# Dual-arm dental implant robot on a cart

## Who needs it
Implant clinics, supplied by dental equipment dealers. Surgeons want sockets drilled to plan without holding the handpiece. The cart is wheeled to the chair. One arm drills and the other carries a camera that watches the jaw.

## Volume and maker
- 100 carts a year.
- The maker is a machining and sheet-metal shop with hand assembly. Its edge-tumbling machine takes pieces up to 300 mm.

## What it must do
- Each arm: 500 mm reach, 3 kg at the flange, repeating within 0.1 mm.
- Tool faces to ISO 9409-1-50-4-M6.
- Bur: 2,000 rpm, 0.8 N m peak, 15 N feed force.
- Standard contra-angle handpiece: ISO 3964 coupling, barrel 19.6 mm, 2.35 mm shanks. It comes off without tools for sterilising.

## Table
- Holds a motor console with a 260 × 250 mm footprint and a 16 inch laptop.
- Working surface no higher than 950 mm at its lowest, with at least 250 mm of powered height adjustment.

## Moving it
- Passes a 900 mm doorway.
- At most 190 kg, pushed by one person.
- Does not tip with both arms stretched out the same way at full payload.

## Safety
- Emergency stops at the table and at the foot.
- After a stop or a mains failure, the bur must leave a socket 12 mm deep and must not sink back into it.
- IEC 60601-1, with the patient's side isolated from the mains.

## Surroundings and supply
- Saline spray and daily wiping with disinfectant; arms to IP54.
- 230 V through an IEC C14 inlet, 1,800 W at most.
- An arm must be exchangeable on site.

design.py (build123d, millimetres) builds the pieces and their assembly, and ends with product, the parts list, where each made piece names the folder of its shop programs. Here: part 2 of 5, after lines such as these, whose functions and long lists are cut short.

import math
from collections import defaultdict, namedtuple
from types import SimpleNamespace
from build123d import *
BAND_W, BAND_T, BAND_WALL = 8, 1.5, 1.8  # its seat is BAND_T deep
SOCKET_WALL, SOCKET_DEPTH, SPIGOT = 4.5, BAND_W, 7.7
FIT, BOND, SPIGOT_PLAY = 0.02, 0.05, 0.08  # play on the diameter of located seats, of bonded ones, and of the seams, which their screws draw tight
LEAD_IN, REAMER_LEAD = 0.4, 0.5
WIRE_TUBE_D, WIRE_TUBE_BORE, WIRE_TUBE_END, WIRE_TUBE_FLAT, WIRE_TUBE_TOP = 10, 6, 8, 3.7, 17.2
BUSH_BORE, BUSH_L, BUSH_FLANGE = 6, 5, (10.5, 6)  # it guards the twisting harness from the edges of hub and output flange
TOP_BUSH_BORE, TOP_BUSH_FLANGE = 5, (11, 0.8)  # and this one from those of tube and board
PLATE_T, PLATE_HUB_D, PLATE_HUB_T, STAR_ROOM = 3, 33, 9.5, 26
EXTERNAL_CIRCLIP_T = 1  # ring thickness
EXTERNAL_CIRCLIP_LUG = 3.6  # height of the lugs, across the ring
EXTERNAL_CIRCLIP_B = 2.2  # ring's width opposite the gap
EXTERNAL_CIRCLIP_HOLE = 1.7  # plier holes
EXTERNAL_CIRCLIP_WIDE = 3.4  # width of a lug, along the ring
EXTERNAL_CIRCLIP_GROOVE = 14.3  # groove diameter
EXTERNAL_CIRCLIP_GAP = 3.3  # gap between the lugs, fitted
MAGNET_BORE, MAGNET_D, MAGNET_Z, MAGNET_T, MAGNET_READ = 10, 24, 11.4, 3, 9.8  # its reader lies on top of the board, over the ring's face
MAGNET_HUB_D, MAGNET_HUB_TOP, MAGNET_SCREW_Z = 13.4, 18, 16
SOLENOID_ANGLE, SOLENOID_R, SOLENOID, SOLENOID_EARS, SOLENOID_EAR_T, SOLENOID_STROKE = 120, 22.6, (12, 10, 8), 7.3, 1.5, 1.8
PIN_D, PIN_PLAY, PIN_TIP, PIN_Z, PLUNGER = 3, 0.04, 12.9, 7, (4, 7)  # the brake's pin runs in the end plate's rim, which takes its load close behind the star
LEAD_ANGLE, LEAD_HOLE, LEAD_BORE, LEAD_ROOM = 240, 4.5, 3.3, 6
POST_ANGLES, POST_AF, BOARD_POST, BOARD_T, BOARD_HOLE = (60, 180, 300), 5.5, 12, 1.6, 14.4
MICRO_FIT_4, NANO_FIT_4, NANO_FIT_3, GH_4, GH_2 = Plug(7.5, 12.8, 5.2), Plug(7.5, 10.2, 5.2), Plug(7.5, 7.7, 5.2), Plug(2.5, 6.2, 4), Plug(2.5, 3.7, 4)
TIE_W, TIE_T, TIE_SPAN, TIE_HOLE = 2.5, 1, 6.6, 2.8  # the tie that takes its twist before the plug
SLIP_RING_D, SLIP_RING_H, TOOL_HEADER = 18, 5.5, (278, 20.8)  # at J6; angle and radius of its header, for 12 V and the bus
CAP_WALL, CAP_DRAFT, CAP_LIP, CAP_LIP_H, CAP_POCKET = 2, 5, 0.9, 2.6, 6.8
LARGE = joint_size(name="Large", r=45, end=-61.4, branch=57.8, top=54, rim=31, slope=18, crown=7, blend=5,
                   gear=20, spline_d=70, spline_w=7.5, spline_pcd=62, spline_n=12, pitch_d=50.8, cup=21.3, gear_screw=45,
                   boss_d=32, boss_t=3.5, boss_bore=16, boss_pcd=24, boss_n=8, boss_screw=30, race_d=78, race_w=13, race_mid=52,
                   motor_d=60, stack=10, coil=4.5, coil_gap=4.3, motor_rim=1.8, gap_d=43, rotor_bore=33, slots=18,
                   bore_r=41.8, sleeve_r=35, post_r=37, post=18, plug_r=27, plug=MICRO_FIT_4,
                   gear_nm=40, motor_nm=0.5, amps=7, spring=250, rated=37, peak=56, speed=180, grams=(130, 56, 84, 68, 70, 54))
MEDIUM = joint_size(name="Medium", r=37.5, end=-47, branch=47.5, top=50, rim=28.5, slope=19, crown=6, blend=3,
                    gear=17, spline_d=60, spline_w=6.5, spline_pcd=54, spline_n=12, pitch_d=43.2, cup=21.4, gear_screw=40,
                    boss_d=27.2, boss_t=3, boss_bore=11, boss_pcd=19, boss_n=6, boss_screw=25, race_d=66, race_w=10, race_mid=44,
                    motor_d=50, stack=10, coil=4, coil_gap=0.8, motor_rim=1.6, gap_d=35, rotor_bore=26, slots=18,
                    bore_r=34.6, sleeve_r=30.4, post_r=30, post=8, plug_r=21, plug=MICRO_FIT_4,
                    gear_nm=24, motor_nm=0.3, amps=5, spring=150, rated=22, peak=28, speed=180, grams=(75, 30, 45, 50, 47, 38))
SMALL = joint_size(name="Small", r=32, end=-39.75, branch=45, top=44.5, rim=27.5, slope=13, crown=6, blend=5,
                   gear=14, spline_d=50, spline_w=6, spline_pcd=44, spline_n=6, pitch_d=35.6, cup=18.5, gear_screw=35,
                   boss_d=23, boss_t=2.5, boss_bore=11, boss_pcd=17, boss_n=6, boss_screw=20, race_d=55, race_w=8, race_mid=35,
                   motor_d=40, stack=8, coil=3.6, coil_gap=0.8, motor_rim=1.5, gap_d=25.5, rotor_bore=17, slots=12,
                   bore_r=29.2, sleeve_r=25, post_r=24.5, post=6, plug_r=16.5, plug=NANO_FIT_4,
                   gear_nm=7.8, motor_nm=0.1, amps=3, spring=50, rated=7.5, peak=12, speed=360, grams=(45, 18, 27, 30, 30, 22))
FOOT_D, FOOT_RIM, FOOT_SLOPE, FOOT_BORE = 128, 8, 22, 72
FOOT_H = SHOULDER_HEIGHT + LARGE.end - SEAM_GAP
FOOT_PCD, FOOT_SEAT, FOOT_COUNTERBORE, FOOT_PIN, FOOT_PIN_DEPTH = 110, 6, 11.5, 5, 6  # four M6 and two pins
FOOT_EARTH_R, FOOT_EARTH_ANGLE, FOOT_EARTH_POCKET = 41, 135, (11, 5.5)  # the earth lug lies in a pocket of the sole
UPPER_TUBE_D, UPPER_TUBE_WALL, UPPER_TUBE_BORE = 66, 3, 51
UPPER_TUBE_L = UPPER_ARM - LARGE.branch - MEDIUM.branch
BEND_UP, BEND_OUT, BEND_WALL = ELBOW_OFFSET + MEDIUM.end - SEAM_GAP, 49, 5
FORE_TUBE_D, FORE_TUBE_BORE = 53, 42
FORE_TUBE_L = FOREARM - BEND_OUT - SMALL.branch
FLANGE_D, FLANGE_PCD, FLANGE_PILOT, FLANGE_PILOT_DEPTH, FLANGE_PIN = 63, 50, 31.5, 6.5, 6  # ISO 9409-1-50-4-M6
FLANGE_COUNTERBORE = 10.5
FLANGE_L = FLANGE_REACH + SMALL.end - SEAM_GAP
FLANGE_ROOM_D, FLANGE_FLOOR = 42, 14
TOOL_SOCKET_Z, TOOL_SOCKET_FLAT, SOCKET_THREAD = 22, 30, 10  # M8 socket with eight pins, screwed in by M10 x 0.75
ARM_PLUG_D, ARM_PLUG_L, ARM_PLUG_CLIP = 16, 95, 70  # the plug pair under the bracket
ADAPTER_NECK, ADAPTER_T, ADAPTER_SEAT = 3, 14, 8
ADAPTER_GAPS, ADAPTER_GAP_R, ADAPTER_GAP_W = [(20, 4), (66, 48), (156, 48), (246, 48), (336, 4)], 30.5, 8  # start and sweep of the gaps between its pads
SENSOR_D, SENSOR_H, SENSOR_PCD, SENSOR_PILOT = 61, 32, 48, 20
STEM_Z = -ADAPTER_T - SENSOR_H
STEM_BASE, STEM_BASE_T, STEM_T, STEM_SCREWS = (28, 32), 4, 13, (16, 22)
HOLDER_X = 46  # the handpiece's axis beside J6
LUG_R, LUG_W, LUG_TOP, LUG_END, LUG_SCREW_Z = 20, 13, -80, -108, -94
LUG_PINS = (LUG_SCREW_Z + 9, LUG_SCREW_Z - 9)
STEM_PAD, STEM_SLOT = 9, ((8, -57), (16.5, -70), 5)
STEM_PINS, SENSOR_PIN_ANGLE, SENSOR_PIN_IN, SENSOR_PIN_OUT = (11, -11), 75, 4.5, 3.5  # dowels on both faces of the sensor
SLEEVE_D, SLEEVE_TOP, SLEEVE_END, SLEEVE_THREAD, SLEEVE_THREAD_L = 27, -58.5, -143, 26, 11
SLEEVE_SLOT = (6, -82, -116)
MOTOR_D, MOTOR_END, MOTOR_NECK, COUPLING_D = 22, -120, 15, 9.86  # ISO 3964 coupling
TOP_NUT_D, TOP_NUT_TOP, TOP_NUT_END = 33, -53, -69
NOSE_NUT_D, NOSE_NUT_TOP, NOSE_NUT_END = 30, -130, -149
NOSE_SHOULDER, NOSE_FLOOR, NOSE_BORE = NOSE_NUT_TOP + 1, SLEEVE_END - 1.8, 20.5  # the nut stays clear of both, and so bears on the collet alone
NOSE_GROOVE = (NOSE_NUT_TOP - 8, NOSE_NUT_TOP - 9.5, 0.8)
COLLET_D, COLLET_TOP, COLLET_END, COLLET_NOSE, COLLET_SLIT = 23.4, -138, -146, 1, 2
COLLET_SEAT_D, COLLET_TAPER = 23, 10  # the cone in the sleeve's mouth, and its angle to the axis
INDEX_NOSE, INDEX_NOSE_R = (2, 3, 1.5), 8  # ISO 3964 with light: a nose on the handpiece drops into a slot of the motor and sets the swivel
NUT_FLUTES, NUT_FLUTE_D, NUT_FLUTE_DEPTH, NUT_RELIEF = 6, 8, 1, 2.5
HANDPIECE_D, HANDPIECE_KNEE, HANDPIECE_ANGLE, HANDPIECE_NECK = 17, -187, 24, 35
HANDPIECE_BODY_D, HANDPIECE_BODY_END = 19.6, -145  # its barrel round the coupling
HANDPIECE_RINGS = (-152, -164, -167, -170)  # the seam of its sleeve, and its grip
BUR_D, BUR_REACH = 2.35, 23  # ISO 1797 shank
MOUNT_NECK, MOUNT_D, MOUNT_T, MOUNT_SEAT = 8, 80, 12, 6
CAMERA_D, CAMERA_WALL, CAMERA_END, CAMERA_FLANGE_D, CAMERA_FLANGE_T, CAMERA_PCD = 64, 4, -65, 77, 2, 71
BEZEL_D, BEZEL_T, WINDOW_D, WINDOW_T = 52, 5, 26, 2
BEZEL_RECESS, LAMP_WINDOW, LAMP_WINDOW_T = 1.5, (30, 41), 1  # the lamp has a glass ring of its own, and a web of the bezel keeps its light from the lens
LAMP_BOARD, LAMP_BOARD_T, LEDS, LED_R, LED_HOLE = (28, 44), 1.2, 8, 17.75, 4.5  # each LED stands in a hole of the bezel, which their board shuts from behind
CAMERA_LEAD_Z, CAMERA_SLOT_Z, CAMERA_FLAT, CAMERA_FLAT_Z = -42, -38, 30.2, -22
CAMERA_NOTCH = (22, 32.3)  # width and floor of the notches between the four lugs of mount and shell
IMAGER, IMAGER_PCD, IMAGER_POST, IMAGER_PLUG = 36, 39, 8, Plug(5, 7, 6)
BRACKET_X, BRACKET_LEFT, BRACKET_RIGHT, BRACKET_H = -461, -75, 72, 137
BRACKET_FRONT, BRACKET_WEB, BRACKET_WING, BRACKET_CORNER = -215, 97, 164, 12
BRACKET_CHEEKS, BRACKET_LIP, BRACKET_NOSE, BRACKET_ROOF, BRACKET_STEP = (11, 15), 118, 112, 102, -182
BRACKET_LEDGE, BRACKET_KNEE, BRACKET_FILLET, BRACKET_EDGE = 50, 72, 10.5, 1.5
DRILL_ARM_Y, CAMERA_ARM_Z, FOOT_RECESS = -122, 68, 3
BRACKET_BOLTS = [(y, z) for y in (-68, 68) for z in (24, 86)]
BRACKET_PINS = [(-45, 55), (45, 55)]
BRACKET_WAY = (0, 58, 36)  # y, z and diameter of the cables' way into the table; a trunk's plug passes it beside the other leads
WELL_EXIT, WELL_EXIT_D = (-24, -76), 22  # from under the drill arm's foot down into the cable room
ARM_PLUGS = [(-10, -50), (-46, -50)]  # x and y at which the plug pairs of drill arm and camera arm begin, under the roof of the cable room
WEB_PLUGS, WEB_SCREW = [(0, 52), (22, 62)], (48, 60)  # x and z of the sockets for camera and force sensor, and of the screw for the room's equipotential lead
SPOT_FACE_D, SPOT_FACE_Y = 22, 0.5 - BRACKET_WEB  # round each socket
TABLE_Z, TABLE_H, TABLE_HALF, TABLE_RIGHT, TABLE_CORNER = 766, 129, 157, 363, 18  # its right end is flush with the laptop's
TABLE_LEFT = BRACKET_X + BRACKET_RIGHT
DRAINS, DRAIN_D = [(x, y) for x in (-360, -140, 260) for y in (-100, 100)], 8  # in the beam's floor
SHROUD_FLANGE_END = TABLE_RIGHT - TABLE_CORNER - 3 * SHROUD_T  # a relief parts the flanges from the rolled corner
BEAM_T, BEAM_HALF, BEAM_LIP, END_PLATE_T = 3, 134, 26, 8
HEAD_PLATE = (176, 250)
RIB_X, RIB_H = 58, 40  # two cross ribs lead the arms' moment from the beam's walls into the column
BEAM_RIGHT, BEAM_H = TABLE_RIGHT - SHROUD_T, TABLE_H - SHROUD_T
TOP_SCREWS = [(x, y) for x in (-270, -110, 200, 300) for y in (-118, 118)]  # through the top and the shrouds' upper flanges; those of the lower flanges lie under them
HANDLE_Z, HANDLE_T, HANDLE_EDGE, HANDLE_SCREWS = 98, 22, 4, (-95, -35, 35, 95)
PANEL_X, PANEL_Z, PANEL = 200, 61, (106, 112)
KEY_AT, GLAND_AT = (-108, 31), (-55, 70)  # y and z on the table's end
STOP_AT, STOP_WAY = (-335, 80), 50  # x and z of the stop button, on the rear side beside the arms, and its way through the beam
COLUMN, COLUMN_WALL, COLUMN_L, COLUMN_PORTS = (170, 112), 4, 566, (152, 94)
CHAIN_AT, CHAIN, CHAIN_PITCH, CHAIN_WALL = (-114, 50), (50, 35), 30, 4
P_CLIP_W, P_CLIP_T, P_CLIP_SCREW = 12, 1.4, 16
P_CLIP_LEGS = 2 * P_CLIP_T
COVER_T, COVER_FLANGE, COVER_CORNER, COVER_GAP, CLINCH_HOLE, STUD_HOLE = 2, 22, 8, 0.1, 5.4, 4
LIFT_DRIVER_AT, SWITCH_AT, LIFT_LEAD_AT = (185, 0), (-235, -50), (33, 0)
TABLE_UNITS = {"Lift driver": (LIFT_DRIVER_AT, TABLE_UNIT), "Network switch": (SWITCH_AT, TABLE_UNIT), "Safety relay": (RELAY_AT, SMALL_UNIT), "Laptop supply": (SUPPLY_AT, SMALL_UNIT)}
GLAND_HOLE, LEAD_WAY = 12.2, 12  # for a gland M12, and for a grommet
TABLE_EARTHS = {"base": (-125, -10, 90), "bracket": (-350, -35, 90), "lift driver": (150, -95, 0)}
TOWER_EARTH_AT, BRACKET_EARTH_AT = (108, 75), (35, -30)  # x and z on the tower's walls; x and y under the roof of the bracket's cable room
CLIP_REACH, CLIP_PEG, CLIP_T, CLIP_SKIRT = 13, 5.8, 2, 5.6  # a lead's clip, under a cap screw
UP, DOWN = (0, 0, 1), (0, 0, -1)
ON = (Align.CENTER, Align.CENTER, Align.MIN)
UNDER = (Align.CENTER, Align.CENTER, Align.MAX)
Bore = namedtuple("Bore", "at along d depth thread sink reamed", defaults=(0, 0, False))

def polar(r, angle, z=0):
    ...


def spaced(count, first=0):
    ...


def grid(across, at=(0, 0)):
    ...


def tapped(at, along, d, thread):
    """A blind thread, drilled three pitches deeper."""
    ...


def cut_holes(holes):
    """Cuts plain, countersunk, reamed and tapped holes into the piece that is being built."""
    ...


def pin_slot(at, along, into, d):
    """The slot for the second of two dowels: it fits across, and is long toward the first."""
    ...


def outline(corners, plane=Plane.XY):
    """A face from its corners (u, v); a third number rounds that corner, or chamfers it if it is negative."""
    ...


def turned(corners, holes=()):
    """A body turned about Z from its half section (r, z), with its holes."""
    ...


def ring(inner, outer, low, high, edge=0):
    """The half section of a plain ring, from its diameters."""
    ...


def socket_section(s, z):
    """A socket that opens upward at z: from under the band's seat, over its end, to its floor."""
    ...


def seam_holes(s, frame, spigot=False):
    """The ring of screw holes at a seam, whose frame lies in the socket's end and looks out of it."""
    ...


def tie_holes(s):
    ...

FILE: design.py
def make_external_circlip_ring():
    inner = EXTERNAL_CIRCLIP_GROOVE / 2  # it sits on the groove's floor
    across = EXTERNAL_CIRCLIP_GAP / 2 + EXTERNAL_CIRCLIP_WIDE / 2  # from the middle to a plier hole
    with BuildPart() as ring:
        with BuildSketch() as flat:
            with Locations((0, 0.2 * EXTERNAL_CIRCLIP_B)):
                Circle(inner + 0.8 * EXTERNAL_CIRCLIP_B)  # off centre: the ring thins towards its lugs
            with Locations((-across, -0.6 * inner), (across, -0.6 * inner)):
                Rectangle(EXTERNAL_CIRCLIP_WIDE, inner + EXTERNAL_CIRCLIP_LUG, align=(Align.CENTER, Align.MAX))
            Circle(inner + EXTERNAL_CIRCLIP_LUG, mode=Mode.INTERSECT)
            Circle(inner, mode=Mode.SUBTRACT)
            Rectangle(EXTERNAL_CIRCLIP_GAP, inner + 2 * EXTERNAL_CIRCLIP_LUG, align=(Align.CENTER, Align.MAX), mode=Mode.SUBTRACT)
            fillet(flat.vertices(), 0.15 * EXTERNAL_CIRCLIP_B)
            down = math.sqrt((inner + EXTERNAL_CIRCLIP_LUG - EXTERNAL_CIRCLIP_HOLE) ** 2 - across**2)
            with Locations((-across, -down), (across, -down)):
                Circle(EXTERNAL_CIRCLIP_HOLE / 2, mode=Mode.SUBTRACT)  # for the pliers
        extrude(amount=EXTERNAL_CIRCLIP_T)
    return ring.part


def make_lead_grommet():
    bore, r = LEAD_BORE / 2, LEAD_HOLE / 2
    return turned([(bore, -0.5), (r + 0.4, -0.5), (r + 0.4, 0), (r, 0), (r, PLATE_T), (r + 0.5, PLATE_T), (r + 0.5, PLATE_T + 0.8), (bore, PLATE_T + 0.8)])


def make_harness_bush():
    r, (d, t) = (WIRE_TUBE_END - BOND) / 2, BUSH_FLANGE
    return turned([(BUSH_BORE / 2, -t, 1.2), (d / 2, -t), (d / 2, 0), (r, 0), (r, BUSH_L), (BUSH_BORE / 2, BUSH_L, 0.5)])


TOP_BUSH_Z = MAGNET_HUB_TOP + TOP_BUSH_FLANGE[1]


def make_top_bush():
    bore, r, flange, low = TOP_BUSH_BORE / 2, WIRE_TUBE_BORE / 2 + 0.05, TOP_BUSH_FLANGE[0] / 2, MAGNET_HUB_TOP - BUSH_L
    return turned([(bore, low), (r, low), (r, MAGNET_HUB_TOP), (flange, MAGNET_HUB_TOP), (flange, TOP_BUSH_Z), (bore, TOP_BUSH_Z, 1)])


def make_magnet_ring():
    return turned(ring(MAGNET_BORE, MAGNET_D, MAGNET_Z, MAGNET_Z + MAGNET_T))


def make_plug(plug):
    """Its crimped contacts click in after the lead has been drawn through its way. The part inside the header is left out"""
    with BuildPart() as housing:
        Box(*plug, align=(Align.MIN, Align.CENTER, Align.MIN))
        with Locations((0, 0, plug.height)):  # latch
            Box(0.8 * plug.length, 0.4 * plug.width, 0.2 * plug.height, align=(Align.MIN, Align.CENTER, Align.MIN))
    return housing.part


def make_harness_tie():
    """Through two holes of the board, and tight over the harness."""
    inside, top = TIE_SPAN - TIE_T, 3.8
    with BuildPart() as tie:
        with BuildSketch(Plane.YZ):
            with Locations((0, (top - BOARD_T) / 2)):
                RectangleRounded(inside + 2 * TIE_T, top + BOARD_T + 2 * TIE_T, TIE_T)
                Rectangle(inside, top + BOARD_T, mode=Mode.SUBTRACT)
        extrude(amount=TIE_W / 2, both=True)
        with Locations((0, 0, top)):
            Box(4.4, 4, 3.5, align=ON)
    return tie.part


def solenoid_axis(x):
    return Plane.YZ.offset(x).shift_origin((x, 0, PIN_Z - PLATE_T))


def make_solenoid():
    half = SOLENOID[0] / 2
    with BuildPart() as coil:
        Box(*SOLENOID, align=ON)
        Box(5, 2 * SOLENOID_EARS + 4.4, SOLENOID_EAR_T, align=ON)
        with Locations(solenoid_axis(-half)):
            Cylinder(PIN_D / 2 + 0.1, 2, align=ON, mode=Mode.SUBTRACT)
        with Locations(solenoid_axis(1 - half)):  # room for the plunger and its stroke
            Cylinder(PLUNGER[0] / 2 + 0.05, PLUNGER[1] + SOLENOID_STROKE, align=ON, mode=Mode.SUBTRACT)
        cut_holes([Bore((0, y, 0), UP, 2.2, SOLENOID_EAR_T) for y in (-SOLENOID_EARS, SOLENOID_EARS)])
    return coil.part


def make_brake_pin():
    """Drawn pulled in, as under power; its spring pushes it between the star's arms."""
    half = SOLENOID[0] / 2
    with BuildPart() as pin:
        with Locations(solenoid_axis(PIN_TIP - SOLENOID_R)):
            Cylinder((PIN_D - PIN_PLAY) / 2, SOLENOID_R - PIN_TIP, align=ON)
        with Locations(solenoid_axis(1 - half + SOLENOID_STROKE)):
            Cylinder(PLUNGER[0] / 2, PLUNGER[1], align=ON)
    return pin.part


def make_slip_ring_stator():
    """It rides on its rotor; the peg on its arm snaps into a tie hole of the board, and keeps it from turning."""
    low, board, (x, y, _) = TOP_BUSH_Z + 0.2, PLATE_T + BOARD_POST, tie_holes(SMALL)[1]
    with BuildPart() as stator:
        with BuildSketch(Plane.XY.offset(low)):
            SlotCenterPoint((x / 2, y / 2), (x, y), 4)
        extrude(amount=1.5)
        with Locations((0, 0, low)):
            Cylinder(SLIP_RING_D / 2, SLIP_RING_H, align=ON)
            Cylinder(5, SLIP_RING_H - 1, align=ON, mode=Mode.SUBTRACT)
        with Locations((x, y, board)):
            add(turned([(0, -1.5), (1, -1.5), (TIE_HOLE / 2 + 0.35, 0), (TIE_HOLE / 2 - 0.05, 0), (TIE_HOLE / 2 - 0.05, low - board), (0, low - board)]))
    return stator.part


def make_slip_ring_rotor():
    """Its spigot is pushed into the wire tube's top bush."""
    spigot, low, top = TOP_BUSH_BORE / 2 + 0.05, MAGNET_HUB_TOP - BUSH_L, TOP_BUSH_Z + SLIP_RING_H - 0.9
    return turned([(0, low), (spigot, low, -0.4), (spigot, TOP_BUSH_Z), (4.95, TOP_BUSH_Z), (4.95, top), (0, top)])


def make_tool_plug():
    """In line between slip ring and tool socket; each half passes the wire tube."""
    return turned([(0, 0), (2, 0, -0.5), (2, 7.8), (1.7, 7.8), (1.7, 8.2), (2, 8.2), (2, 16, -0.5), (0, 16)])


# ---- Foot, links and tool flange
def foot_section():
    return [(FOOT_BORE / 2, 0, -LEAD_IN), (FOOT_D / 2, 0, -LEAD_IN), (FOOT_D / 2, FOOT_RIM, 2), (LARGE.neck_r, FOOT_SLOPE, 14), (LARGE.neck_r, FOOT_H - BAND_W),
            *socket_section(LARGE, FOOT_H), (FOOT_BORE / 2, FOOT_H - SOCKET_DEPTH)]


FOOT_SCREWS = [polar(FOOT_PCD / 2, a) for a in spaced(4)]
FOOT_PINS = [polar(FOOT_PCD / 2, a) for a in spaced(2, 45)]
FOOT_EARTH = Rot(0, 0, FOOT_EARTH_ANGLE) * Pos(FOOT_EARTH_R, 0, FOOT_EARTH_POCKET[1]) * Rot(0, 180, 0)


def foot_holes():
    return ([Bore(at, UP, 6.6, FOOT_SEAT + 1) for at in FOOT_SCREWS] + [Bore(FOOT_PINS[0], UP, FOOT_PIN + FIT, FOOT_PIN_DEPTH, reamed=True)]
            + [tapped(tuple(FOOT_EARTH.position), UP, 4, 8)] + seam_holes(LARGE, Pos(0, 0, FOOT_H)))


def foot_slot():
    return pin_slot(FOOT_PINS[1], FOOT_PINS[0], UP, FOOT_PIN)


def foot_pocket():
    with BuildSketch() as pocket:
        SlotCenterPoint(polar(FOOT_BORE / 2 - 1, FOOT_EARTH_ANGLE)[:2], polar(FOOT_EARTH_R, FOOT_EARTH_ANGLE)[:2], FOOT_EARTH_POCKET[0])
    return pocket.sketch


def make_foot():
    with BuildPart() as foot:
        add(turned(foot_section(), foot_holes() + [Bore((x, y, FOOT_SEAT), UP, FOOT_COUNTERBORE, FOOT_SLOPE) for x, y, _ in FOOT_SCREWS]))
        extrude(foot_slot(), FOOT_PIN_DEPTH, mode=Mode.SUBTRACT)
        extrude(foot_pocket(), FOOT_EARTH_POCKET[1], mode=Mode.SUBTRACT)
    return foot.part


def upper_tube_section():
    r, end, low, high = UPPER_TUBE_D / 2, UPPER_TUBE_L, LARGE.socket_r - SPIGOT_PLAY / 2, MEDIUM.socket_r - SPIGOT_PLAY / 2
    return [(low - 6, -SPIGOT, -LEAD_IN), (low, -SPIGOT, -LEAD_IN), (low, 0), (LARGE.neck_r, 0), (LARGE.neck_r, 4, 3), (r, 17, 10), (r, end - 11, 8), (MEDIUM.neck_r, end - 4, 3),
            (MEDIUM.neck_r, end), (high, end), (high, end + SPIGOT, -LEAD_IN), (UPPER_TUBE_BORE / 2, end + SPIGOT, -LEAD_IN), (UPPER_TUBE_BORE / 2, end - 4),
            (r - UPPER_TUBE_WALL, end - 12), (r - UPPER_TUBE_WALL, 12), (low - 6, 4)]


def tube_holes(lower, upper, length):
    return [hole._replace(depth=7) for hole in seam_holes(lower, Location(), True) + seam_holes(upper, Pos(0, 0, length) * Rot(0, 180, 0), True)]


def make_upper_arm_tube():
    return turned(upper_tube_section(), tube_holes(LARGE, MEDIUM, UPPER_TUBE_L))


def forearm_tube_section():
    spigot = SMALL.socket_r - SPIGOT_PLAY / 2
    half = [(FORE_TUBE_BORE / 2, -SPIGOT, -LEAD_IN), (spigot, -SPIGOT, -LEAD_IN), (spigot, 0, 0), (SMALL.neck_r - 0.5, 0, 0), (SMALL.neck_r - 0.5, 3, 2), (FORE_TUBE_D / 2, 10, 8)]
    return half + [(r, FORE_TUBE_L - z, edge) for r, z, edge in reversed(half)]


def make_forearm_tube():
    return turned(forearm_tube_section(), tube_holes(SMALL, SMALL, FORE_TUBE_L))


BEND_ENDS = ((MEDIUM, Pos(0, 0, BEND_UP)), (SMALL, Pos(BEND_OUT, 0, 0) * Rot(0, 90, 0)))


def bend_body(hollow=False):
    """A quarter turn that narrows from the elbow to the forearm tube, or the room in it."""
    x, z, stations = BEND_OUT - BAND_W, BEND_UP - BAND_W, 8
    with BuildPart() as body:
        for k in range(stations + 1):
            turn = math.pi / 2 * k / stations
            share = math.sin(turn) ** 2
            wall = BEND_WALL + (SOCKET_WALL + 4 - BEND_WALL) * math.cos(2 * turn) ** 2
            with BuildSketch(Plane((x - x * math.cos(turn), 0, z - z * math.sin(turn)), (math.cos(turn), 0, math.sin(turn)), (math.sin(turn), 0, -math.cos(turn)))):
                Circle(MEDIUM.neck_r + share * (SMALL.neck_r - MEDIUM.neck_r) - wall * hollow)
        loft()
    return body.part


def bend_holes():
    return [hole for s, frame in BEND_ENDS for hole in seam_holes(s, frame)]


def make_forearm_bend():
    with BuildPart() as bend:
        add(bend_body())
        add(bend_body(hollow=True), mode=Mode.SUBTRACT)
        for s, frame in BEND_ENDS:
            with Locations(frame):
                add(turned(socket_section(s, 0)))
        cut_holes(bend_holes())
    return bend.part


FLANGE_SCREWS = [polar(FLANGE_PCD / 2, a) for a in spaced(4, 45)]
FLANGE_PIN_AT = polar(FLANGE_PCD / 2, 0)


def tool_flange_section():
    return [(0, FLANGE_PILOT_DEPTH), (FLANGE_PILOT / 2, FLANGE_PILOT_DEPTH), (FLANGE_PILOT / 2, 0, -LEAD_IN), (FLANGE_D / 2, 0, -1), (FLANGE_D / 2, FLANGE_L - BAND_W),
            *socket_section(SMALL, FLANGE_L), (FLANGE_ROOM_D / 2, FLANGE_L - SOCKET_DEPTH), (FLANGE_ROOM_D / 2, FLANGE_FLOOR), (0, FLANGE_FLOOR)]


def tool_flange_holes():
    return ([tapped(at, UP, 6, 9.5) for at in FLANGE_SCREWS] + [Bore(FLANGE_PIN_AT, UP, FLANGE_PIN, 6.5, reamed=True)]
            + [Bore((TOOL_SOCKET_FLAT, 0, TOOL_SOCKET_Z), (-1, 0, 0), SOCKET_THREAD, 10, 10)] + seam_holes(SMALL, Pos(0, 0, FLANGE_L)))


def tool_socket_pad():
    with BuildSketch(Plane.YZ.offset(TOOL_SOCKET_FLAT)) as pad:
        with Locations((0, TOOL_SOCKET_Z)):
            RectangleRounded(28, 16, 3.5)
    return pad.sketch


def make_tool_flange():
    with BuildPart() as flange:
        add(turned(tool_flange_section(), tool_flange_holes()))
        extrude(tool_socket_pad(), 3, mode=Mode.SUBTRACT)
    return flange.part


def make_arm_plug():
    """Plug and socket, screwed together: here the arm parts from the cart's trunk."""
    r, end = ARM_PLUG_D / 2, ARM_PLUG_L
    return turned([(0, 0), (3.5, 0), (5, 10), (r, 14), (r, 36), (r - 0.5, 36), (r - 0.5, end - 36), (r, end - 36), (r, end - 14), (5.5, end - 10), (4.5, end), (0, end)])


def make_p_clip(d):
    """Screwed shut round what it holds; its two legs are drawn as one"""
    middle = (0, d / 2 + P_CLIP_T)
    with BuildPart() as clip:
        with BuildSketch(Plane.XZ):
            Rectangle(P_CLIP_SCREW + P_CLIP_W / 2, P_CLIP_LEGS, align=(Align.MIN, Align.MIN))
            with Locations(middle):
                Circle(d / 2 + P_CLIP_T)
                Circle(d / 2 - 0.03, mode=Mode.SUBTRACT)
        extrude(amount=P_CLIP_W / 2, both=True)
        cut_holes([Bore((P_CLIP_SCREW, 0, 0), UP, 5.3, P_CLIP_LEGS)])
    return clip.part


def make_tool_socket():
    with BuildPart() as socket:
        Cylinder(SOCKET_THREAD / 2, 12, align=UNDER)
        with BuildSketch():
            RegularPolygon(6.5, 6, major_radius=False)
        extrude(amount=2.5)
        Cylinder(4.5, 6, align=ON)
        chamfer(socket.edges().sort_by(Axis.Z)[-1], 0.8)
    return socket.part


# ---- Drill tool
SENSOR_SCREWS = [polar(SENSOR_PCD / 2, a) for a in spaced(4, 15)]
SENSOR_PIN_AT = polar(SENSOR_PCD / 2, SENSOR_PIN_ANGLE, -ADAPTER_T)


def flange_pilot():
    """The face that mates with ISO 9409-1-50-4-M6."""
    return [((FLANGE_PILOT - FIT) / 2, 0), ((FLANGE_PILOT - FIT) / 2, 4, -LEAD_IN), (0, 4)]


def flange_screw_holes(seat):
    return [Bore((x, y, -seat), UP, 6.6, seat) for x, y, _ in FLANGE_SCREWS] + [Bore(FLANGE_PIN_AT, DOWN, FLANGE_PIN + FIT, 6.5, reamed=True)]


def flange_counterbores(seat, thickness):
    return [Bore((x, y, -thickness), UP, FLANGE_COUNTERBORE, thickness - seat) for x, y, _ in FLANGE_SCREWS]


def sensor_adapter_section():
    pilot = (SENSOR_PILOT - FIT) / 2
    return [(0, -ADAPTER_T - 2), (pilot, -ADAPTER_T - 2, -LEAD_IN), (pilot, -ADAPTER_T), (FLANGE_D / 2, -ADAPTER_T, -LEAD_IN), (FLANGE_D / 2, 0, -LEAD_IN), *flange_pilot()]


def sensor_adapter_holes():
    return flange_screw_holes(ADAPTER_SEAT) + [tapped((x, y, -ADAPTER_T), UP, 4, 7) for x, y, _ in SENSOR_SCREWS] + [Bore(SENSOR_PIN_AT, UP, 3, SENSOR_PIN_IN, reamed=True)]


def adapter_gaps():
    with BuildSketch() as gaps:
        for start, sweep in ADAPTER_GAPS:
            with BuildLine(mode=Mode.PRIVATE) as middle:
                CenterArc((0, 0), ADAPTER_GAP_R, start, sweep)
            SlotArc(middle.wire(), ADAPTER_GAP_W)
    return gaps.sketch


def make_sensor_adapter():
    with BuildPart() as adapter:
        add(turned(sensor_adapter_section(), sensor_adapter_holes() + flange_counterbores(ADAPTER_SEAT, ADAPTER_T)))
        extrude(adapter_gaps(), ADAPTER_NECK, dir=DOWN, mode=Mode.SUBTRACT)
    return adapter.part


SENSOR_SIDE_SCREW = Plane(polar(SENSOR_D / 2 - 1.5, -50, STEM_Z + 5), z_dir=polar(1, -50))


def make_force_sensor():
    r, top = SENSOR_D / 2, -ADAPTER_T
    holes = ([Bore((x, y, top), DOWN, 4.5, 6) for x, y, _ in SENSOR_SCREWS] + [Bore((x, y, STEM_Z), UP, 7.6, SENSOR_H - 6) for x, y, _ in SENSOR_SCREWS]
             + [Bore((x, y, STEM_Z), UP, 4, 8) for x, y in grid(STEM_SCREWS)] + [Bore((0, y, STEM_Z), UP, 3, SENSOR_PIN_IN) for y in STEM_PINS]
             + [Bore(SENSOR_SIDE_SCREW.origin, SENSOR_SIDE_SCREW.z_dir * way, d, depth) for way, d, depth in ((1, 6.5, 3), (-1, 3, 7))])
    with BuildPart() as sensor:
        add(turned([(0, STEM_Z), (r, STEM_Z, -1), (r, top - 2.5, -0.5), (r - 2, top - 2.5), (r - 2, top), (SENSOR_PILOT / 2, top), (SENSOR_PILOT / 2, top - 2.5), (0, top - 2.5)], holes))
        extrude(pin_slot(SENSOR_PIN_AT, polar(1, SENSOR_PIN_ANGLE), DOWN, 3), SENSOR_PIN_OUT + 0.5, mode=Mode.SUBTRACT)
    return sensor.part


def stem_side():
    """The stem from the side: base, slanted arm and the pad that takes the sleeve's lug."""
    half, under, face = STEM_BASE[0] / 2, STEM_Z - STEM_BASE_T, HOLDER_X - LUG_R
    return [(-half, STEM_Z), (half, STEM_Z), (half, under), (face, LUG_TOP + 4, 8), (face, LUG_END, 1), (face - STEM_PAD, LUG_END, 4), (face - STEM_PAD, LUG_TOP + 2, 8), (-half + 4, under, 4.5), (-half, under)]

def stem_holes():
    face = HOLDER_X - LUG_R
    return ([Bore((x, y, STEM_Z), DOWN, 4.5, STEM_BASE_T) for x, y in grid(STEM_SCREWS)]
            + [Bore((face, 0, LUG_SCREW_Z), (-1, 0, 0), 5.5, STEM_PAD), Bore((face, 0, LUG_PINS[0]), (-1, 0, 0), 3 + FIT, 5.5, reamed=True),
               Bore((0, STEM_PINS[0], STEM_Z), DOWN, 3 + FIT, STEM_BASE_T, reamed=True)])


def stem_pin_slots():
    """Toward the sensor and toward the sleeve, each with its depth."""
    return [(pin_slot((0, STEM_PINS[1], STEM_Z), (0, 1, 0), DOWN, 3), STEM_BASE_T), (pin_slot((HOLDER_X - LUG_R, 0, LUG_PINS[1]), UP, (-1, 0, 0), 3), 5.5)]


def stem_window():
    start, end, width = STEM_SLOT
    with BuildSketch(Plane.XZ) as window:
        SlotCenterPoint((Vector(start) + Vector(end)) / 2, end, width)
    return window.sketch


def make_holder_stem():
    with BuildPart() as stem:
        extrude(outline(stem_side(), Plane.XZ), STEM_T / 2, both=True)
        with Locations((0, 0, STEM_Z)):
            Box(*STEM_BASE, STEM_BASE_T, align=UNDER)
        extrude(stem_window(), STEM_T, both=True, mode=Mode.SUBTRACT)
        for slot, depth in stem_pin_slots():
            extrude(slot, depth, mode=Mode.SUBTRACT)
        cut_holes(stem_holes())
    return stem.part


def collet_cone(r):
    """The place of radius r on the cone in which the collet sits."""
    return r, SLEEVE_END + (COLLET_SEAT_D / 2 - r) / math.tan(math.radians(COLLET_TAPER))


def sleeve_section(lug=False):
    """Threaded M26 x 1 at both ends. With lug: as turned, with the collar from which the lug is milled."""
    r, thread, relief, bore, nose = SLEEVE_D / 2, SLEEVE_THREAD / 2, SLEEVE_THREAD / 2 - 0.8, (MOTOR_D + BOND) / 2, NOSE_BORE / 2
    upper, lower = SLEEVE_TOP - SLEEVE_THREAD_L, NOSE_SHOULDER
    collar = [(r, LUG_END), (LUG_R + 2, LUG_END), (LUG_R + 2, LUG_TOP), (r, LUG_TOP)] if lug else []
    return [collet_cone(nose), (COLLET_SEAT_D / 2, SLEEVE_END), (thread, SLEEVE_END, -0.7), (thread, lower - 2), (relief, lower - 2), (relief, lower), (r, lower), *collar, (r, upper), (relief, upper), (relief, upper + 2),
            (thread, upper + 2), (thread, SLEEVE_TOP, -0.7), (bore, SLEEVE_TOP, -0.3), (bore, MOTOR_END), (nose, MOTOR_END)]


def lug_face():
    with BuildSketch() as face:
        Circle(SLEEVE_D / 2)
        Rectangle(LUG_R, LUG_W, align=(Align.MAX, Align.CENTER))
        fillet(face.vertices().filter_by_position(Axis.X, -SLEEVE_D / 2, -LUG_W / 2), 6.5)
    return face.sketch


def lug_wing():
    with BuildSketch(Plane.XY.offset(LUG_END)) as face:
        add(lug_face())
        Circle(SLEEVE_D / 2 - 1, mode=Mode.SUBTRACT)
    return face.sketch


def sleeve_window():
    width, top, end = SLEEVE_SLOT
    with BuildSketch(Plane.XZ) as window:
        with Locations((0, (top + end) / 2)):
            SlotOverall(top - end, width, rotation=90)
    return window.sketch


def sleeve_holes():
    wall = LUG_R - MOTOR_D / 2 + 0.5
    return [Bore((-LUG_R, 0, LUG_SCREW_Z), (1, 0, 0), 5, wall, wall)] + [Bore((-LUG_R, 0, z), (1, 0, 0), 3, 5.5, reamed=True) for z in LUG_PINS]


def make_motor_sleeve():
    with BuildPart() as sleeve:
        add(turned(sleeve_section()))
        extrude(lug_wing(), LUG_TOP - LUG_END)
        extrude(sleeve_window(), SLEEVE_D, mode=Mode.SUBTRACT)
        cut_holes(sleeve_holes())
    return sleeve.part


def top_nut_section():
    r, thread, floor = TOP_NUT_D / 2, SLEEVE_THREAD / 2, SLEEVE_TOP + 0.5
    return [(thread, TOP_NUT_END), (r, TOP_NUT_END, -2), (r, TOP_NUT_TOP, -1.2), (MOTOR_NECK / 2 + 0.1, TOP_NUT_TOP), (MOTOR_NECK / 2 + 0.1, floor),
            (thread + 0.2, floor), (thread + 0.2, floor - NUT_RELIEF), (thread, floor - NUT_RELIEF)]


def nose_nut_section():
    """Its cone drives the collet into the sleeve. It stays on: slackened by half a turn, it lets the contra-angle out through its bore."""
    r, thread, floor, (high, low, deep) = NOSE_NUT_D / 2, SLEEVE_THREAD / 2, NOSE_FLOOR, NOSE_GROOVE
    cone = (COLLET_D - NOSE_BORE) / 2 + floor - COLLET_END - COLLET_NOSE
    return [(NOSE_BORE / 2, NOSE_NUT_END), (r, NOSE_NUT_END, -2.5), (r, low), (r - deep, low), (r - deep, high), (r, high), (r, NOSE_NUT_TOP, -0.5), (thread, NOSE_NUT_TOP),
            (thread, floor + NUT_RELIEF), (thread + 0.2, floor + NUT_RELIEF), (thread + 0.2, floor), (NOSE_BORE / 2, floor, -cone)]


def nut_flutes(d):
    return [polar(d / 2 + NUT_FLUTE_D / 2 - NUT_FLUTE_DEPTH, a)[:2] for a in spaced(NUT_FLUTES, 30)]


TOP_NUT_SCREW = Bore(polar(TOP_NUT_D / 2, -60, TOP_NUT_TOP - 2.7), polar(-1, -60), 3, 9.2, 9.2)
TOP_NUT_FLUTED, NOSE_NUT_FLUTED = (TOP_NUT_END + 6, TOP_NUT_TOP), (NOSE_NUT_END, NOSE_FLOOR)


def fluted(section, d, span, holes=()):
    with BuildPart() as nut:
        add(turned(section, holes))
        with Locations(*[(x, y, span[0]) for x, y in nut_flutes(d)]):
            Cylinder(NUT_FLUTE_D / 2, span[1] - span[0], align=ON, mode=Mode.SUBTRACT)
    return nut.part


def make_top_nut():
    return fluted(top_nut_section(), TOP_NUT_D, TOP_NUT_FLUTED, [TOP_NUT_SCREW])


def make_nose_nut():
    return fluted(nose_nut_section(), NOSE_NUT_D, NOSE_NUT_FLUTED)


def coupling(play):
    """The ISO 3964 nose, with the bead that latches."""
    r = COUPLING_D / 2 + play
    return [(0, MOTOR_END - 22 - play), (r, MOTOR_END - 22 - play), (r, MOTOR_END - 8), (r + 0.4, MOTOR_END - 7), (r, MOTOR_END - 6), (r, MOTOR_END)]


def index_nose(play):
    with BuildPart() as nose:
        with Locations((-INDEX_NOSE_R, 0, MOTOR_END)):
            Box(*(size + play for size in INDEX_NOSE), align=ON)
    return nose.part


def make_micromotor():
    top = SLEEVE_TOP + 0.5
    with BuildPart() as motor:
        add(turned([*coupling(0), (MOTOR_D / 2, MOTOR_END, -0.4), (MOTOR_D / 2, top), (MOTOR_NECK / 2, top), (MOTOR_NECK / 2, TOP_NUT_TOP), (4, TOP_NUT_TOP), (4, top - 5), (0, top - 5)]))
        add(index_nose(FIT), mode=Mode.SUBTRACT)
    return motor.part


HOSE_END = (-7, 0, -4)


def make_hose_plug():
    with BuildPart() as plug:
        for at, r in (((0, 0, TOP_NUT_TOP), 6.5), ((-1.5, 0, TOP_NUT_TOP + 24), 5.5), (HOSE_END, 4)):
            with BuildSketch(Plane(at)):
                Circle(r)
        loft()
        with Locations((0, 0, TOP_NUT_TOP)):
            Cylinder(4, 9, align=UNDER)
    return plug.part


NECK = Pos(0, 0, HANDPIECE_KNEE) * Rot(0, -HANDPIECE_ANGLE, 0)
HEAD = NECK * Pos(0, 0, -HANDPIECE_NECK) * Rot(0, -90, 0)  # Z points the way of the drill


def make_contra_angle():
    r, barrel = HANDPIECE_D / 2, HANDPIECE_BODY_D / 2
    with BuildPart() as piece:
        for place, radius in ((Pos(0, 0, HANDPIECE_KNEE + 14), r - 1.3), (Pos(0.3, 0, HANDPIECE_KNEE + 3) * Rot(0, -HANDPIECE_ANGLE / 2, 0), r - 1.9),
                              (NECK * Pos(0, 0, -10), r - 2.9), (NECK * Pos(0, 0, -22), r - 4.2), (NECK * Pos(0, 0, 2 - HANDPIECE_NECK), r - 5)):
            with BuildSketch(Plane(place)):
                Circle(radius)
        loft()
        add(turned([(0, HANDPIECE_KNEE + 14), (r - 1.3, HANDPIECE_KNEE + 14), (r, NOSE_NUT_END), (barrel, HANDPIECE_BODY_END), (barrel, MOTOR_END), *reversed(coupling(0.02))]))
        add(index_nose(0))
        for z in HANDPIECE_RINGS:
            skin = r - 1.3 * (z - NOSE_NUT_END) / (HANDPIECE_KNEE + 14 - NOSE_NUT_END)
            add(turned(ring(2 * skin - 0.6, 2 * r + 1, z - 0.3, z + 0.3)), mode=Mode.SUBTRACT)
        with Locations(HEAD):
            add(turned([(0, -8), (3.5, -7.5), (3.5, -6.5), (5, -6.5, 1), (5, 3), (3.2, 7), (0, 7)]))
            with Locations((0, 0, -5)):
                Cylinder(BUR_D / 2 + 0.02, 12, align=ON, mode=Mode.SUBTRACT)
    return piece.part


def make_implant_drill():
    return turned([(0, -4.8), (BUR_D / 2, -4.8), (BUR_D / 2, 10), (1, 11), (1, BUR_REACH - 0.6), (0, BUR_REACH)])


def collet_section():
    """Slit right through, it closes on the barrel of a stock contra-angle as the nut drives it into the sleeve's cone: 2 N m on the nut hold 2 N m of swivel."""
    bore, r = HANDPIECE_BODY_D / 2, COLLET_D / 2
    tail = COLLET_SEAT_D / 2 - (COLLET_TOP - SLEEVE_END) * math.tan(math.radians(COLLET_TAPER))
    return [(bore, COLLET_END, -0.3), (r - COLLET_NOSE, COLLET_END), (r, COLLET_END + COLLET_NOSE), collet_cone(r), (tail, COLLET_TOP), (bore, COLLET_TOP)]


def collet_slit():
    with BuildSketch(Plane.XY.offset(COLLET_END)) as slit:
        Rectangle(COLLET_D, COLLET_SLIT, align=(Align.MIN, Align.CENTER))
    return slit.sketch


def make_nose_collet():
    with BuildPart() as collet:
        add(turned(collet_section()))
        extrude(collet_slit(), COLLET_TOP - COLLET_END, mode=Mode.SUBTRACT)
    return collet.part


# ---- Camera
CAMERA_SCREWS = [polar(CAMERA_PCD / 2, a) for a in spaced(4, 45)]
IMAGER_SCREWS = [polar(IMAGER_PCD / 2, a) for a in spaced(4)]


def camera_mount_section():
    recess = (CAMERA_FLANGE_D + BOND) / 2
    return [(0, -MOUNT_T), (recess, -MOUNT_T), (recess, -MOUNT_T - 1), (MOUNT_D / 2, -MOUNT_T - 1, -0.3), (MOUNT_D / 2, -MOUNT_NECK, -LEAD_IN),
            (FLANGE_D / 2, -MOUNT_NECK), (FLANGE_D / 2, 0, -LEAD_IN), *flange_pilot()]


def camera_mount_holes():
    rim = MOUNT_T - MOUNT_NECK
    return (flange_screw_holes(MOUNT_SEAT) + [Bore((x, y, -MOUNT_T), UP, 3, rim, rim) for x, y, _ in CAMERA_SCREWS]
            + [tapped((x, y, -MOUNT_T), UP, 3, 7) for x, y, _ in IMAGER_SCREWS])


def camera_notches():
    with BuildSketch() as notches:
        with PolarLocations(CAMERA_NOTCH[1], 4):
            RectangleRounded(20, CAMERA_NOTCH[0], 3.5, align=(Align.MIN, Align.CENTER))
    return notches.sketch


def make_camera_mount():
    with BuildPart() as mount:
        add(turned(camera_mount_section(), camera_mount_holes() + flange_counterbores(MOUNT_SEAT, MOUNT_T)))
        extrude(camera_notches(), CAMERA_END, mode=Mode.SUBTRACT)
    return mount.part


def camera_shell_section():
    r, bore, seat, back = CAMERA_D / 2, CAMERA_D / 2 - CAMERA_WALL, (BEZEL_D + BOND) / 2, -MOUNT_T - CAMERA_FLANGE_T
    return [(seat, CAMERA_END, -0.3), (r - 3, CAMERA_END), (r, CAMERA_END + 6), (r, back), (CAMERA_FLANGE_D / 2, back), (CAMERA_FLANGE_D / 2, -MOUNT_T, -0.3), (bore, -MOUNT_T),
            (bore, CAMERA_END + BEZEL_T + 3), (seat - 2, CAMERA_END + BEZEL_T + 3), (seat - 2, CAMERA_END + BEZEL_T), (seat, CAMERA_END + BEZEL_T)]


def camera_shell_holes():
    return ([Bore((x, y, -MOUNT_T), DOWN, 3.4, CAMERA_FLANGE_T) for x, y, _ in CAMERA_SCREWS]
            + [Bore((side * CAMERA_D / 2, 0, CAMERA_LEAD_Z), (-side, 0, 0), 6, CAMERA_WALL + 0.5) for side in (1, -1)])


def camera_slot():
    """A shallow grip slot in one of the shell's two flats."""
    with BuildSketch(Plane.XZ.offset(CAMERA_FLAT - 1)) as slot:
        with Locations((0, CAMERA_SLOT_Z)):
            SlotOverall(12, 5)
    return slot.sketch


def make_camera_shell():
    with BuildPart() as shell:
        add(turned(camera_shell_section(), camera_shell_holes()))
        with Locations(*[(0, side * (CAMERA_FLAT + 2), CAMERA_FLAT_Z) for side in (-1, 1)]):
            Box(CAMERA_D, 4, CAMERA_D, align=UNDER, mode=Mode.SUBTRACT)
        extrude(camera_slot(), 2, mode=Mode.SUBTRACT)
        extrude(camera_notches(), CAMERA_END, mode=Mode.SUBTRACT)
    return shell.part


BEZEL_FACE, BEZEL_BACK = CAMERA_END + BEZEL_RECESS, CAMERA_END + BEZEL_T
LAMP_GROOVE = (LAMP_WINDOW[0] - 0.3, LAMP_WINDOW[1] + 0.3)


def bezel_section():
    seat, floor = WINDOW_D / 2 + 0.15, BEZEL_FACE + WINDOW_T
    return [(seat, BEZEL_FACE), (BEZEL_D / 2 - 5, BEZEL_FACE), (BEZEL_D / 2 - 3.5, CAMERA_END), (BEZEL_D / 2, CAMERA_END), (BEZEL_D / 2, BEZEL_BACK, -0.3),
            (seat - 1.5, BEZEL_BACK), (seat - 1.5, floor), (seat, floor)]


def led_holes():
    floor = BEZEL_FACE + LAMP_WINDOW_T
    return [Bore(polar(LED_R, a, floor), UP, LED_HOLE, BEZEL_BACK - floor) for a in spaced(LEDS)]


def make_camera_bezel():
    with BuildPart() as bezel:
        add(turned(bezel_section()))
        add(turned(ring(*LAMP_GROOVE, BEZEL_FACE, BEZEL_FACE + LAMP_WINDOW_T)), mode=Mode.SUBTRACT)
        cut_holes(led_holes())
    return bezel.part


def make_camera_window():
    return turned(ring(0, WINDOW_D, BEZEL_FACE, BEZEL_FACE + WINDOW_T))


def make_ring_window():
    return turned(ring(*LAMP_WINDOW, BEZEL_FACE, BEZEL_FACE + LAMP_WINDOW_T))


IMAGER_SOCKET = Rot(0, 0, -45) * Pos(13.7, 0, -MOUNT_T - IMAGER_POST - BOARD_T) * Rot(0, 0, -90) * Rot(180, 0, 0)
LAMP_SOCKET = Rot(0, 0, 180) * IMAGER_SOCKET


def make_imager():
    z = -MOUNT_T - IMAGER_POST
    with BuildPart() as imager:
        with Locations((0, 0, z)):
            Box(IMAGER, IMAGER, BOARD_T, rotation=(0, 0, 45), align=UNDER)
            Box(18, 18, 12, rotation=(0, 0, 45), align=UNDER)
        for socket, plug in ((IMAGER_SOCKET, IMAGER_PLUG), (LAMP_SOCKET, GH_2)):
            with Locations(socket):
                Box(6, plug.width + 1, plug.height + 0.5, align=(Align.MAX, Align.CENTER, Align.MIN))
        cut_holes([Bore((x, y, z), DOWN, 3.2, BOARD_T) for x, y, _ in IMAGER_SCREWS])
    return imager.part


def make_lens():
    back, front = -MOUNT_T - IMAGER_POST - 12, CAMERA_END + BEZEL_T + 1
    return turned([(0, front), (5.5, front + 1.5), (7, front), (8, front), (8, back - 8), (7, back - 8), (7, back), (0, back)])


def make_illuminator():
    with BuildPart() as lamp:
        add(turned(ring(*LAMP_BOARD, BEZEL_BACK, BEZEL_BACK + LAMP_BOARD_T)))
        with Locations((0, 0, BEZEL_BACK)), PolarLocations(LED_R, LEDS):
            Cylinder(1.3, 1.5, align=UNDER)
    return lamp.part


def make_grommet(hole, bore, panel, closed=False):
    r, top = hole / 2, [(0, 1.5), (0, 0.8), (bore / 2, 0.8)] if closed else [(bore / 2, 1.5)]
    return turned([(bore / 2, -panel - 1.2), (r + 1, -panel - 1.2, 0.5), (r + 1, -panel), (r, -panel), (r, 0), (r + 1.5, 0), (r + 1.5, 1.5, 0.7), *top])


def make_cable_tie():
    """Drawn tight round the camera's lead behind its grommet, where it takes a pull."""
    with BuildPart() as tie:
        add(turned(ring(4, 6, -2.5, 0)))
        with Locations((0, 4.5, 0)):
            Box(4.4, 4, 2.5, align=UNDER)
    return tie.part


def make_cable_clip():
    """Its peg stands in a screw pocket of the cap, its skirt lies against the cap's side, and its eye stands beside the rim."""
    with BuildPart() as clip:
        Cylinder(CAP_POCKET / 2 - 0.1, CLIP_PEG + CLIP_T, align=ON)
        with BuildSketch(Plane.XY.offset(CLIP_PEG)):
            with Locations((CLIP_REACH / 2, 0)):
                SlotCenterToCenter(CLIP_REACH, 8)
        extrude(amount=CLIP_T)
        with BuildSketch():
            with Locations((CLIP_SKIRT + 0.3, 0)):
                Rectangle(2.4, 12)
            with Locations((CLIP_SKIRT - LARGE.r, 0)):
                Circle(LARGE.r, mode=Mode.SUBTRACT)
        extrude(amount=CLIP_PEG + CLIP_T)
        with Locations((CLIP_REACH, 0, CLIP_PEG + CLIP_T)):
            Cylinder(4.2, 4, align=UNDER)
        cut_holes([Bore((0, 0, 0), UP, 3.4, 10), Bore((CLIP_REACH, 0, 0), UP, 5, 10)])
    return clip.part


# ---- Arm bracket
def cheek_cut(left):
    """What is milled off the front of a cheek, in Y and Z."""
    out = BRACKET_FRONT - 30
    if left:
        return [(out, BRACKET_NOSE + 30), (BRACKET_FRONT + BRACKET_NOSE - BRACKET_LEDGE, BRACKET_LEDGE), (-BRACKET_WEB, BRACKET_LEDGE, BRACKET_FILLET), (-BRACKET_WEB, -30), (out, -30)]
    return [(out, BRACKET_NOSE), (BRACKET_FRONT + 10, BRACKET_NOSE, BRACKET_FILLET), (-BRACKET_WING, BRACKET_KNEE, BRACKET_FILLET), (-BRACKET_WING, -30), (out, -30)]


def front_pocket(roof):
    """The open pocket between the cheeks, in X and Z."""
    left, right = BRACKET_LEFT + BRACKET_CHEEKS[0], BRACKET_RIGHT - BRACKET_CHEEKS[1]
    return [(left, -30), (right, -30), (right, roof, BRACKET_FILLET), (left, roof, BRACKET_FILLET)]


def inner_pocket():
    """The cable room behind the web, in X and Y."""
    left, right, half = BRACKET_LEFT + BRACKET_CHEEKS[1], BRACKET_RIGHT - BRACKET_CHEEKS[1], BRACKET_WEB - 10
    return [(x, y, BRACKET_FILLET + 4) for x, y in ((left, -half), (right, -half), (right, half), (left, half))]


def bracket_plan():
    wall = BRACKET_RIGHT - BRACKET_CHEEKS[1]
    return [(BRACKET_LEFT, BRACKET_FRONT, BRACKET_CORNER), (BRACKET_RIGHT, BRACKET_FRONT, BRACKET_CORNER), (BRACKET_RIGHT, BRACKET_WING),
            (wall, BRACKET_WING), (wall, BRACKET_WEB, BRACKET_FILLET), (BRACKET_LEFT, BRACKET_WEB)]


ARM_SEATS = (Pos(0, DRILL_ARM_Y, BRACKET_H - FOOT_RECESS), Pos(BRACKET_LEFT + FOOT_RECESS, 0, CAMERA_ARM_Z) * Rot(0, -90, 0))
SEAT_D = FOOT_D + 1.5
SEAT_WELLS = ((56, 28), (40, 12))  # diameter and depth of the cable's way under each foot


def seat_holes(seat):
    way, place = tuple(-Plane(seat).z_dir), lambda p: tuple((seat * Pos(p)).position)
    return [tapped(place(p), way, 6, 11.5) for p in FOOT_SCREWS] + [Bore(place(p), way, FOOT_PIN, 7, reamed=True) for p in FOOT_PINS]


def table_face_holes():
    x, way, wall = BRACKET_RIGHT, (-1, 0, 0), BRACKET_CHEEKS[1]
    return [Bore((x, y, z), way, 8, wall, wall) for y, z in BRACKET_BOLTS] + [Bore((x, y, z), way, 6, 8.5, reamed=True) for y, z in BRACKET_PINS]


def web_holes():
    return [Bore((x, SPOT_FACE_Y, z), (0, 1, 0), SOCKET_THREAD, 13, 13) for x, z in WEB_PLUGS] + [Bore((WEB_SCREW[0], -BRACKET_WEB, WEB_SCREW[1]), (0, 1, 0), 4, 13, 13)]


def spot_faces():
    return [Bore((x, -BRACKET_WEB, z), (0, 1, 0), SPOT_FACE_D, BRACKET_WEB + SPOT_FACE_Y) for x, z in WEB_PLUGS]


def well_slot():
    """From the well under the drill arm's foot to its exit; the foot covers both."""
    with BuildSketch(Plane.XY.offset(BRACKET_H - FOOT_RECESS)) as slot:
        SlotCenterPoint((Vector(WELL_EXIT) + Vector(0, DRILL_ARM_Y)) / 2, WELL_EXIT, WELL_EXIT_D)
    return slot.sketch


def plug_pair(at):
    """Where an arm's plug pair lies in the bracket, with Z along it toward the trunk."""
    return Location(Plane((*at, BRACKET_ROOF - P_CLIP_T - ARM_PLUG_D / 2), (1, 0, 0), (0, 1, 0)))


def plug_clip(pair):
    return pair * Pos(0, -P_CLIP_T - ARM_PLUG_D / 2, ARM_PLUG_CLIP) * Rot(-90, 0, 0)


def roof_holes():
    return [tapped(tuple((plug_clip(plug_pair(at)) * Pos(P_CLIP_SCREW, 0, 0)).position), UP, 5, 8.5) for at in ARM_PLUGS] + [tapped((*BRACKET_EARTH_AT, BRACKET_ROOF), UP, 4, 8)]


def bracket_ways():
    y, z, d = BRACKET_WAY
    return [Bore((BRACKET_RIGHT, y, z), (-1, 0, 0), d, BRACKET_CHEEKS[1]), Bore((*WELL_EXIT, BRACKET_H - FOOT_RECESS), DOWN, WELL_EXIT_D, BRACKET_H - FOOT_RECESS - BRACKET_ROOF)]


def make_arm_bracket():
    with BuildPart() as bracket:
        extrude(outline(bracket_plan()), BRACKET_H)
        chamfer(bracket.edges().filter_by(Axis.Z, reverse=True), BRACKET_EDGE)
        extrude(outline(inner_pocket()), BRACKET_ROOF, mode=Mode.SUBTRACT)
        for roof, back in ((BRACKET_LIP, BRACKET_STEP), (BRACKET_ROOF, -BRACKET_WEB)):
            extrude(outline(front_pocket(roof), Plane.XZ.offset(-back)), 150, dir=(0, -1, 0), mode=Mode.SUBTRACT)
        for side in (-1, 1):
            extrude(outline(cheek_cut(side < 0), Plane.YZ), 100, dir=(side, 0, 0), mode=Mode.SUBTRACT)
        for seat, (d, depth) in zip(ARM_SEATS, SEAT_WELLS):
            with Locations(seat):
                Cylinder(SEAT_D / 2, FOOT_RECESS, align=ON, mode=Mode.SUBTRACT)
                Cylinder(d / 2, depth, align=UNDER, mode=Mode.SUBTRACT)
            cut_holes(seat_holes(seat))
        extrude(well_slot(), -SEAT_WELLS[0][1], mode=Mode.SUBTRACT)
        cut_holes(table_face_holes() + spot_faces() + web_holes() + roof_holes() + bracket_ways())
    return bracket.part


def make_web_plug():
    return turned([(0, -12), (SOCKET_THREAD / 2, -12), (SOCKET_THREAD / 2, 0), (7, 0), (7, 2), (4.5, 2), (4.5, 14), (2.6, 24), (0, 24)])


# ---- Table
def bent(line, t, radius):
    """The section of a sheet bent square at each corner of its outer line, which turns left."""
    ways = [(Vector(*b) - Vector(*a)).normalized() for a, b in zip(line, line[1:])]
    lefts = [Vector(-w.Y, w.X) for w in ways]
    inward = [lefts[0], *(a + b for a, b in zip(lefts, lefts[1:])), lefts[-1]]
    radii = [0, *radius, 0]
    return ([(u, v, r and r + t) for (u, v), r in zip(line, radii)]
            + [(u + t * n.X, v + t * n.Y, r) for (u, v), n, r in zip(line, inward, radii)][::-1])


def beam_line():
    return [(BEAM_LIP - BEAM_HALF, BEAM_H), (-BEAM_HALF, BEAM_H), (-BEAM_HALF, 0), (BEAM_HALF, 0), (BEAM_HALF, BEAM_H), (BEAM_HALF - BEAM_LIP, BEAM_H)]


def case_screws(size, at=(0, 0), turn=0):
    """The two screws in the ears of a bought case."""
    return [(at[0] + x, at[1] + y) for x, y, _ in (polar(size / 2 + 8, turn + a) for a in (0, 180))]


CHAIN_SCREWS = [(CHAIN_AT[0], CHAIN_AT[1] + side * (CHAIN[1] / 2 + 9)) for side in (-1, 1)]


def column_head_holes():
    return [(x, y, 9) for x, y in grid(COLUMN_PORTS)] + [(0, 0, 13)]


def beam_cutouts():
    with BuildSketch() as holes:
        for x, y, d in [*column_head_holes(), (*LIFT_LEAD_AT, LEAD_WAY), *((*at, DRAIN_D) for at in DRAINS)]:
            with Locations((x, y)):
                Circle(d / 2)
        with Locations(CHAIN_AT):
            RectangleRounded(CHAIN[0] - CHAIN_WALL, CHAIN[1] - CHAIN_WALL, 4)  # wider than the chain's hollow, so that no cable meets its edge
    return holes.sketch


UNIT_STUDS = [spot for at, size in TABLE_UNITS.values() for spot in case_screws(size[0], at)]


def beam_holes():
    """For clinch studs, which lie flush with the underside, and for clinch nuts."""
    return ([Bore((x, y, 0), UP, STUD_HOLE, BEAM_T) for x, y, *_ in (*TABLE_EARTHS.values(), *UNIT_STUDS)] + [Bore((x, y, 0), UP, CLINCH_HOLE, BEAM_T) for x, y in CHAIN_SCREWS + TOP_SCREWS]
            + [Bore((x, y, BEAM_H), DOWN, CLINCH_HOLE, BEAM_T) for x, y in TOP_SCREWS])


def make_table_beam():
    with BuildPart() as beam:
        extrude(outline(bent(beam_line(), BEAM_T, [BEAM_T] * 4), Plane.YZ.offset(TABLE_LEFT)), BEAM_RIGHT - TABLE_LEFT, dir=(1, 0, 0))
        extrude(beam_cutouts(), BEAM_T, mode=Mode.SUBTRACT)
        cut_holes(beam_holes() + [Bore((PANEL_X, -BEAM_HALF, PANEL_Z), (0, 1, 0), LEAD_WAY, BEAM_T), Bore((STOP_AT[0], BEAM_HALF, STOP_AT[1]), (0, -1, 0), STOP_WAY, BEAM_T)])
    return beam.part


def plate(face, t, holes=()):
    with BuildPart() as flat:
        extrude(face, t, dir=UP)
        cut_holes(holes)
    return flat.part


def pierced(corners, holes):
    """A face with round holes (u, v, diameter)."""
    with BuildSketch() as face:
        add(outline(corners))
        for u, v, d in holes:
            with Locations((u, v)):
                Circle(d / 2, mode=Mode.SUBTRACT)
    return face.sketch


def bulkhead_corners():
    half, top = BEAM_HALF - BEAM_T, BEAM_H - BEAM_T
    return [(-half, BEAM_T, -4), (half, BEAM_T, -4), (half, top, -4), (-half, top, -4)]


def arm_bulkhead_face():
    """It rises between the beam's lips to the table top, and so shuts the beam's end."""
    *low, (left, top, edge) = bulkhead_corners()
    lip = BEAM_HALF - BEAM_LIP - 0.2
    return pierced([*low, (lip, top), (lip, TABLE_H), (-lip, TABLE_H), (-lip, top), (left, top, edge)], [(y, z, 9) for y, z in BRACKET_BOLTS] + [BRACKET_WAY])


def arm_bulkhead_holes():
    return [Bore((*BRACKET_PINS[0], 0), UP, 6 + FIT, END_PLATE_T, reamed=True)]


def arm_bulkhead_slot():
    return pin_slot((*BRACKET_PINS[1], 0), (1, 0, 0), UP, 6)


def make_arm_bulkhead():
    return plate(arm_bulkhead_face() - arm_bulkhead_slot(), END_PLATE_T, arm_bulkhead_holes())


def handle_screws():
    return [(y, HANDLE_Z + HANDLE_T / 2) for y in HANDLE_SCREWS]


def handle_bulkhead_face():
    return pierced(bulkhead_corners(), [(y, z, 6.6) for y, z in handle_screws()] + [(*KEY_AT, 36), (*GLAND_AT, 30)])


def make_handle_bulkhead():
    return plate(handle_bulkhead_face(), END_PLATE_T)


def head_plate_face():
    x, y = HEAD_PLATE[0] / 2, HEAD_PLATE[1] / 2
    return pierced([(-x, -y, 5), (x, -y, 5), (x, y, 5), (-x, y, 5)], [*column_head_holes(), (*LIFT_LEAD_AT, LEAD_WAY + 10)])


def make_head_plate():
    return plate(head_plate_face(), END_PLATE_T)


def cross_rib_face():
    half = BEAM_HALF - BEAM_T
    return outline([(-half, 0), (half, 0), (half, RIB_H), (-half, RIB_H)])


def make_cross_rib():
    return plate(cross_rib_face(), END_PLATE_T)


def shroud_line():
    return [(SHROUD_FLANGE_END, -TABLE_HALF), (TABLE_RIGHT, -TABLE_HALF), (TABLE_RIGHT, -COVER_GAP)]
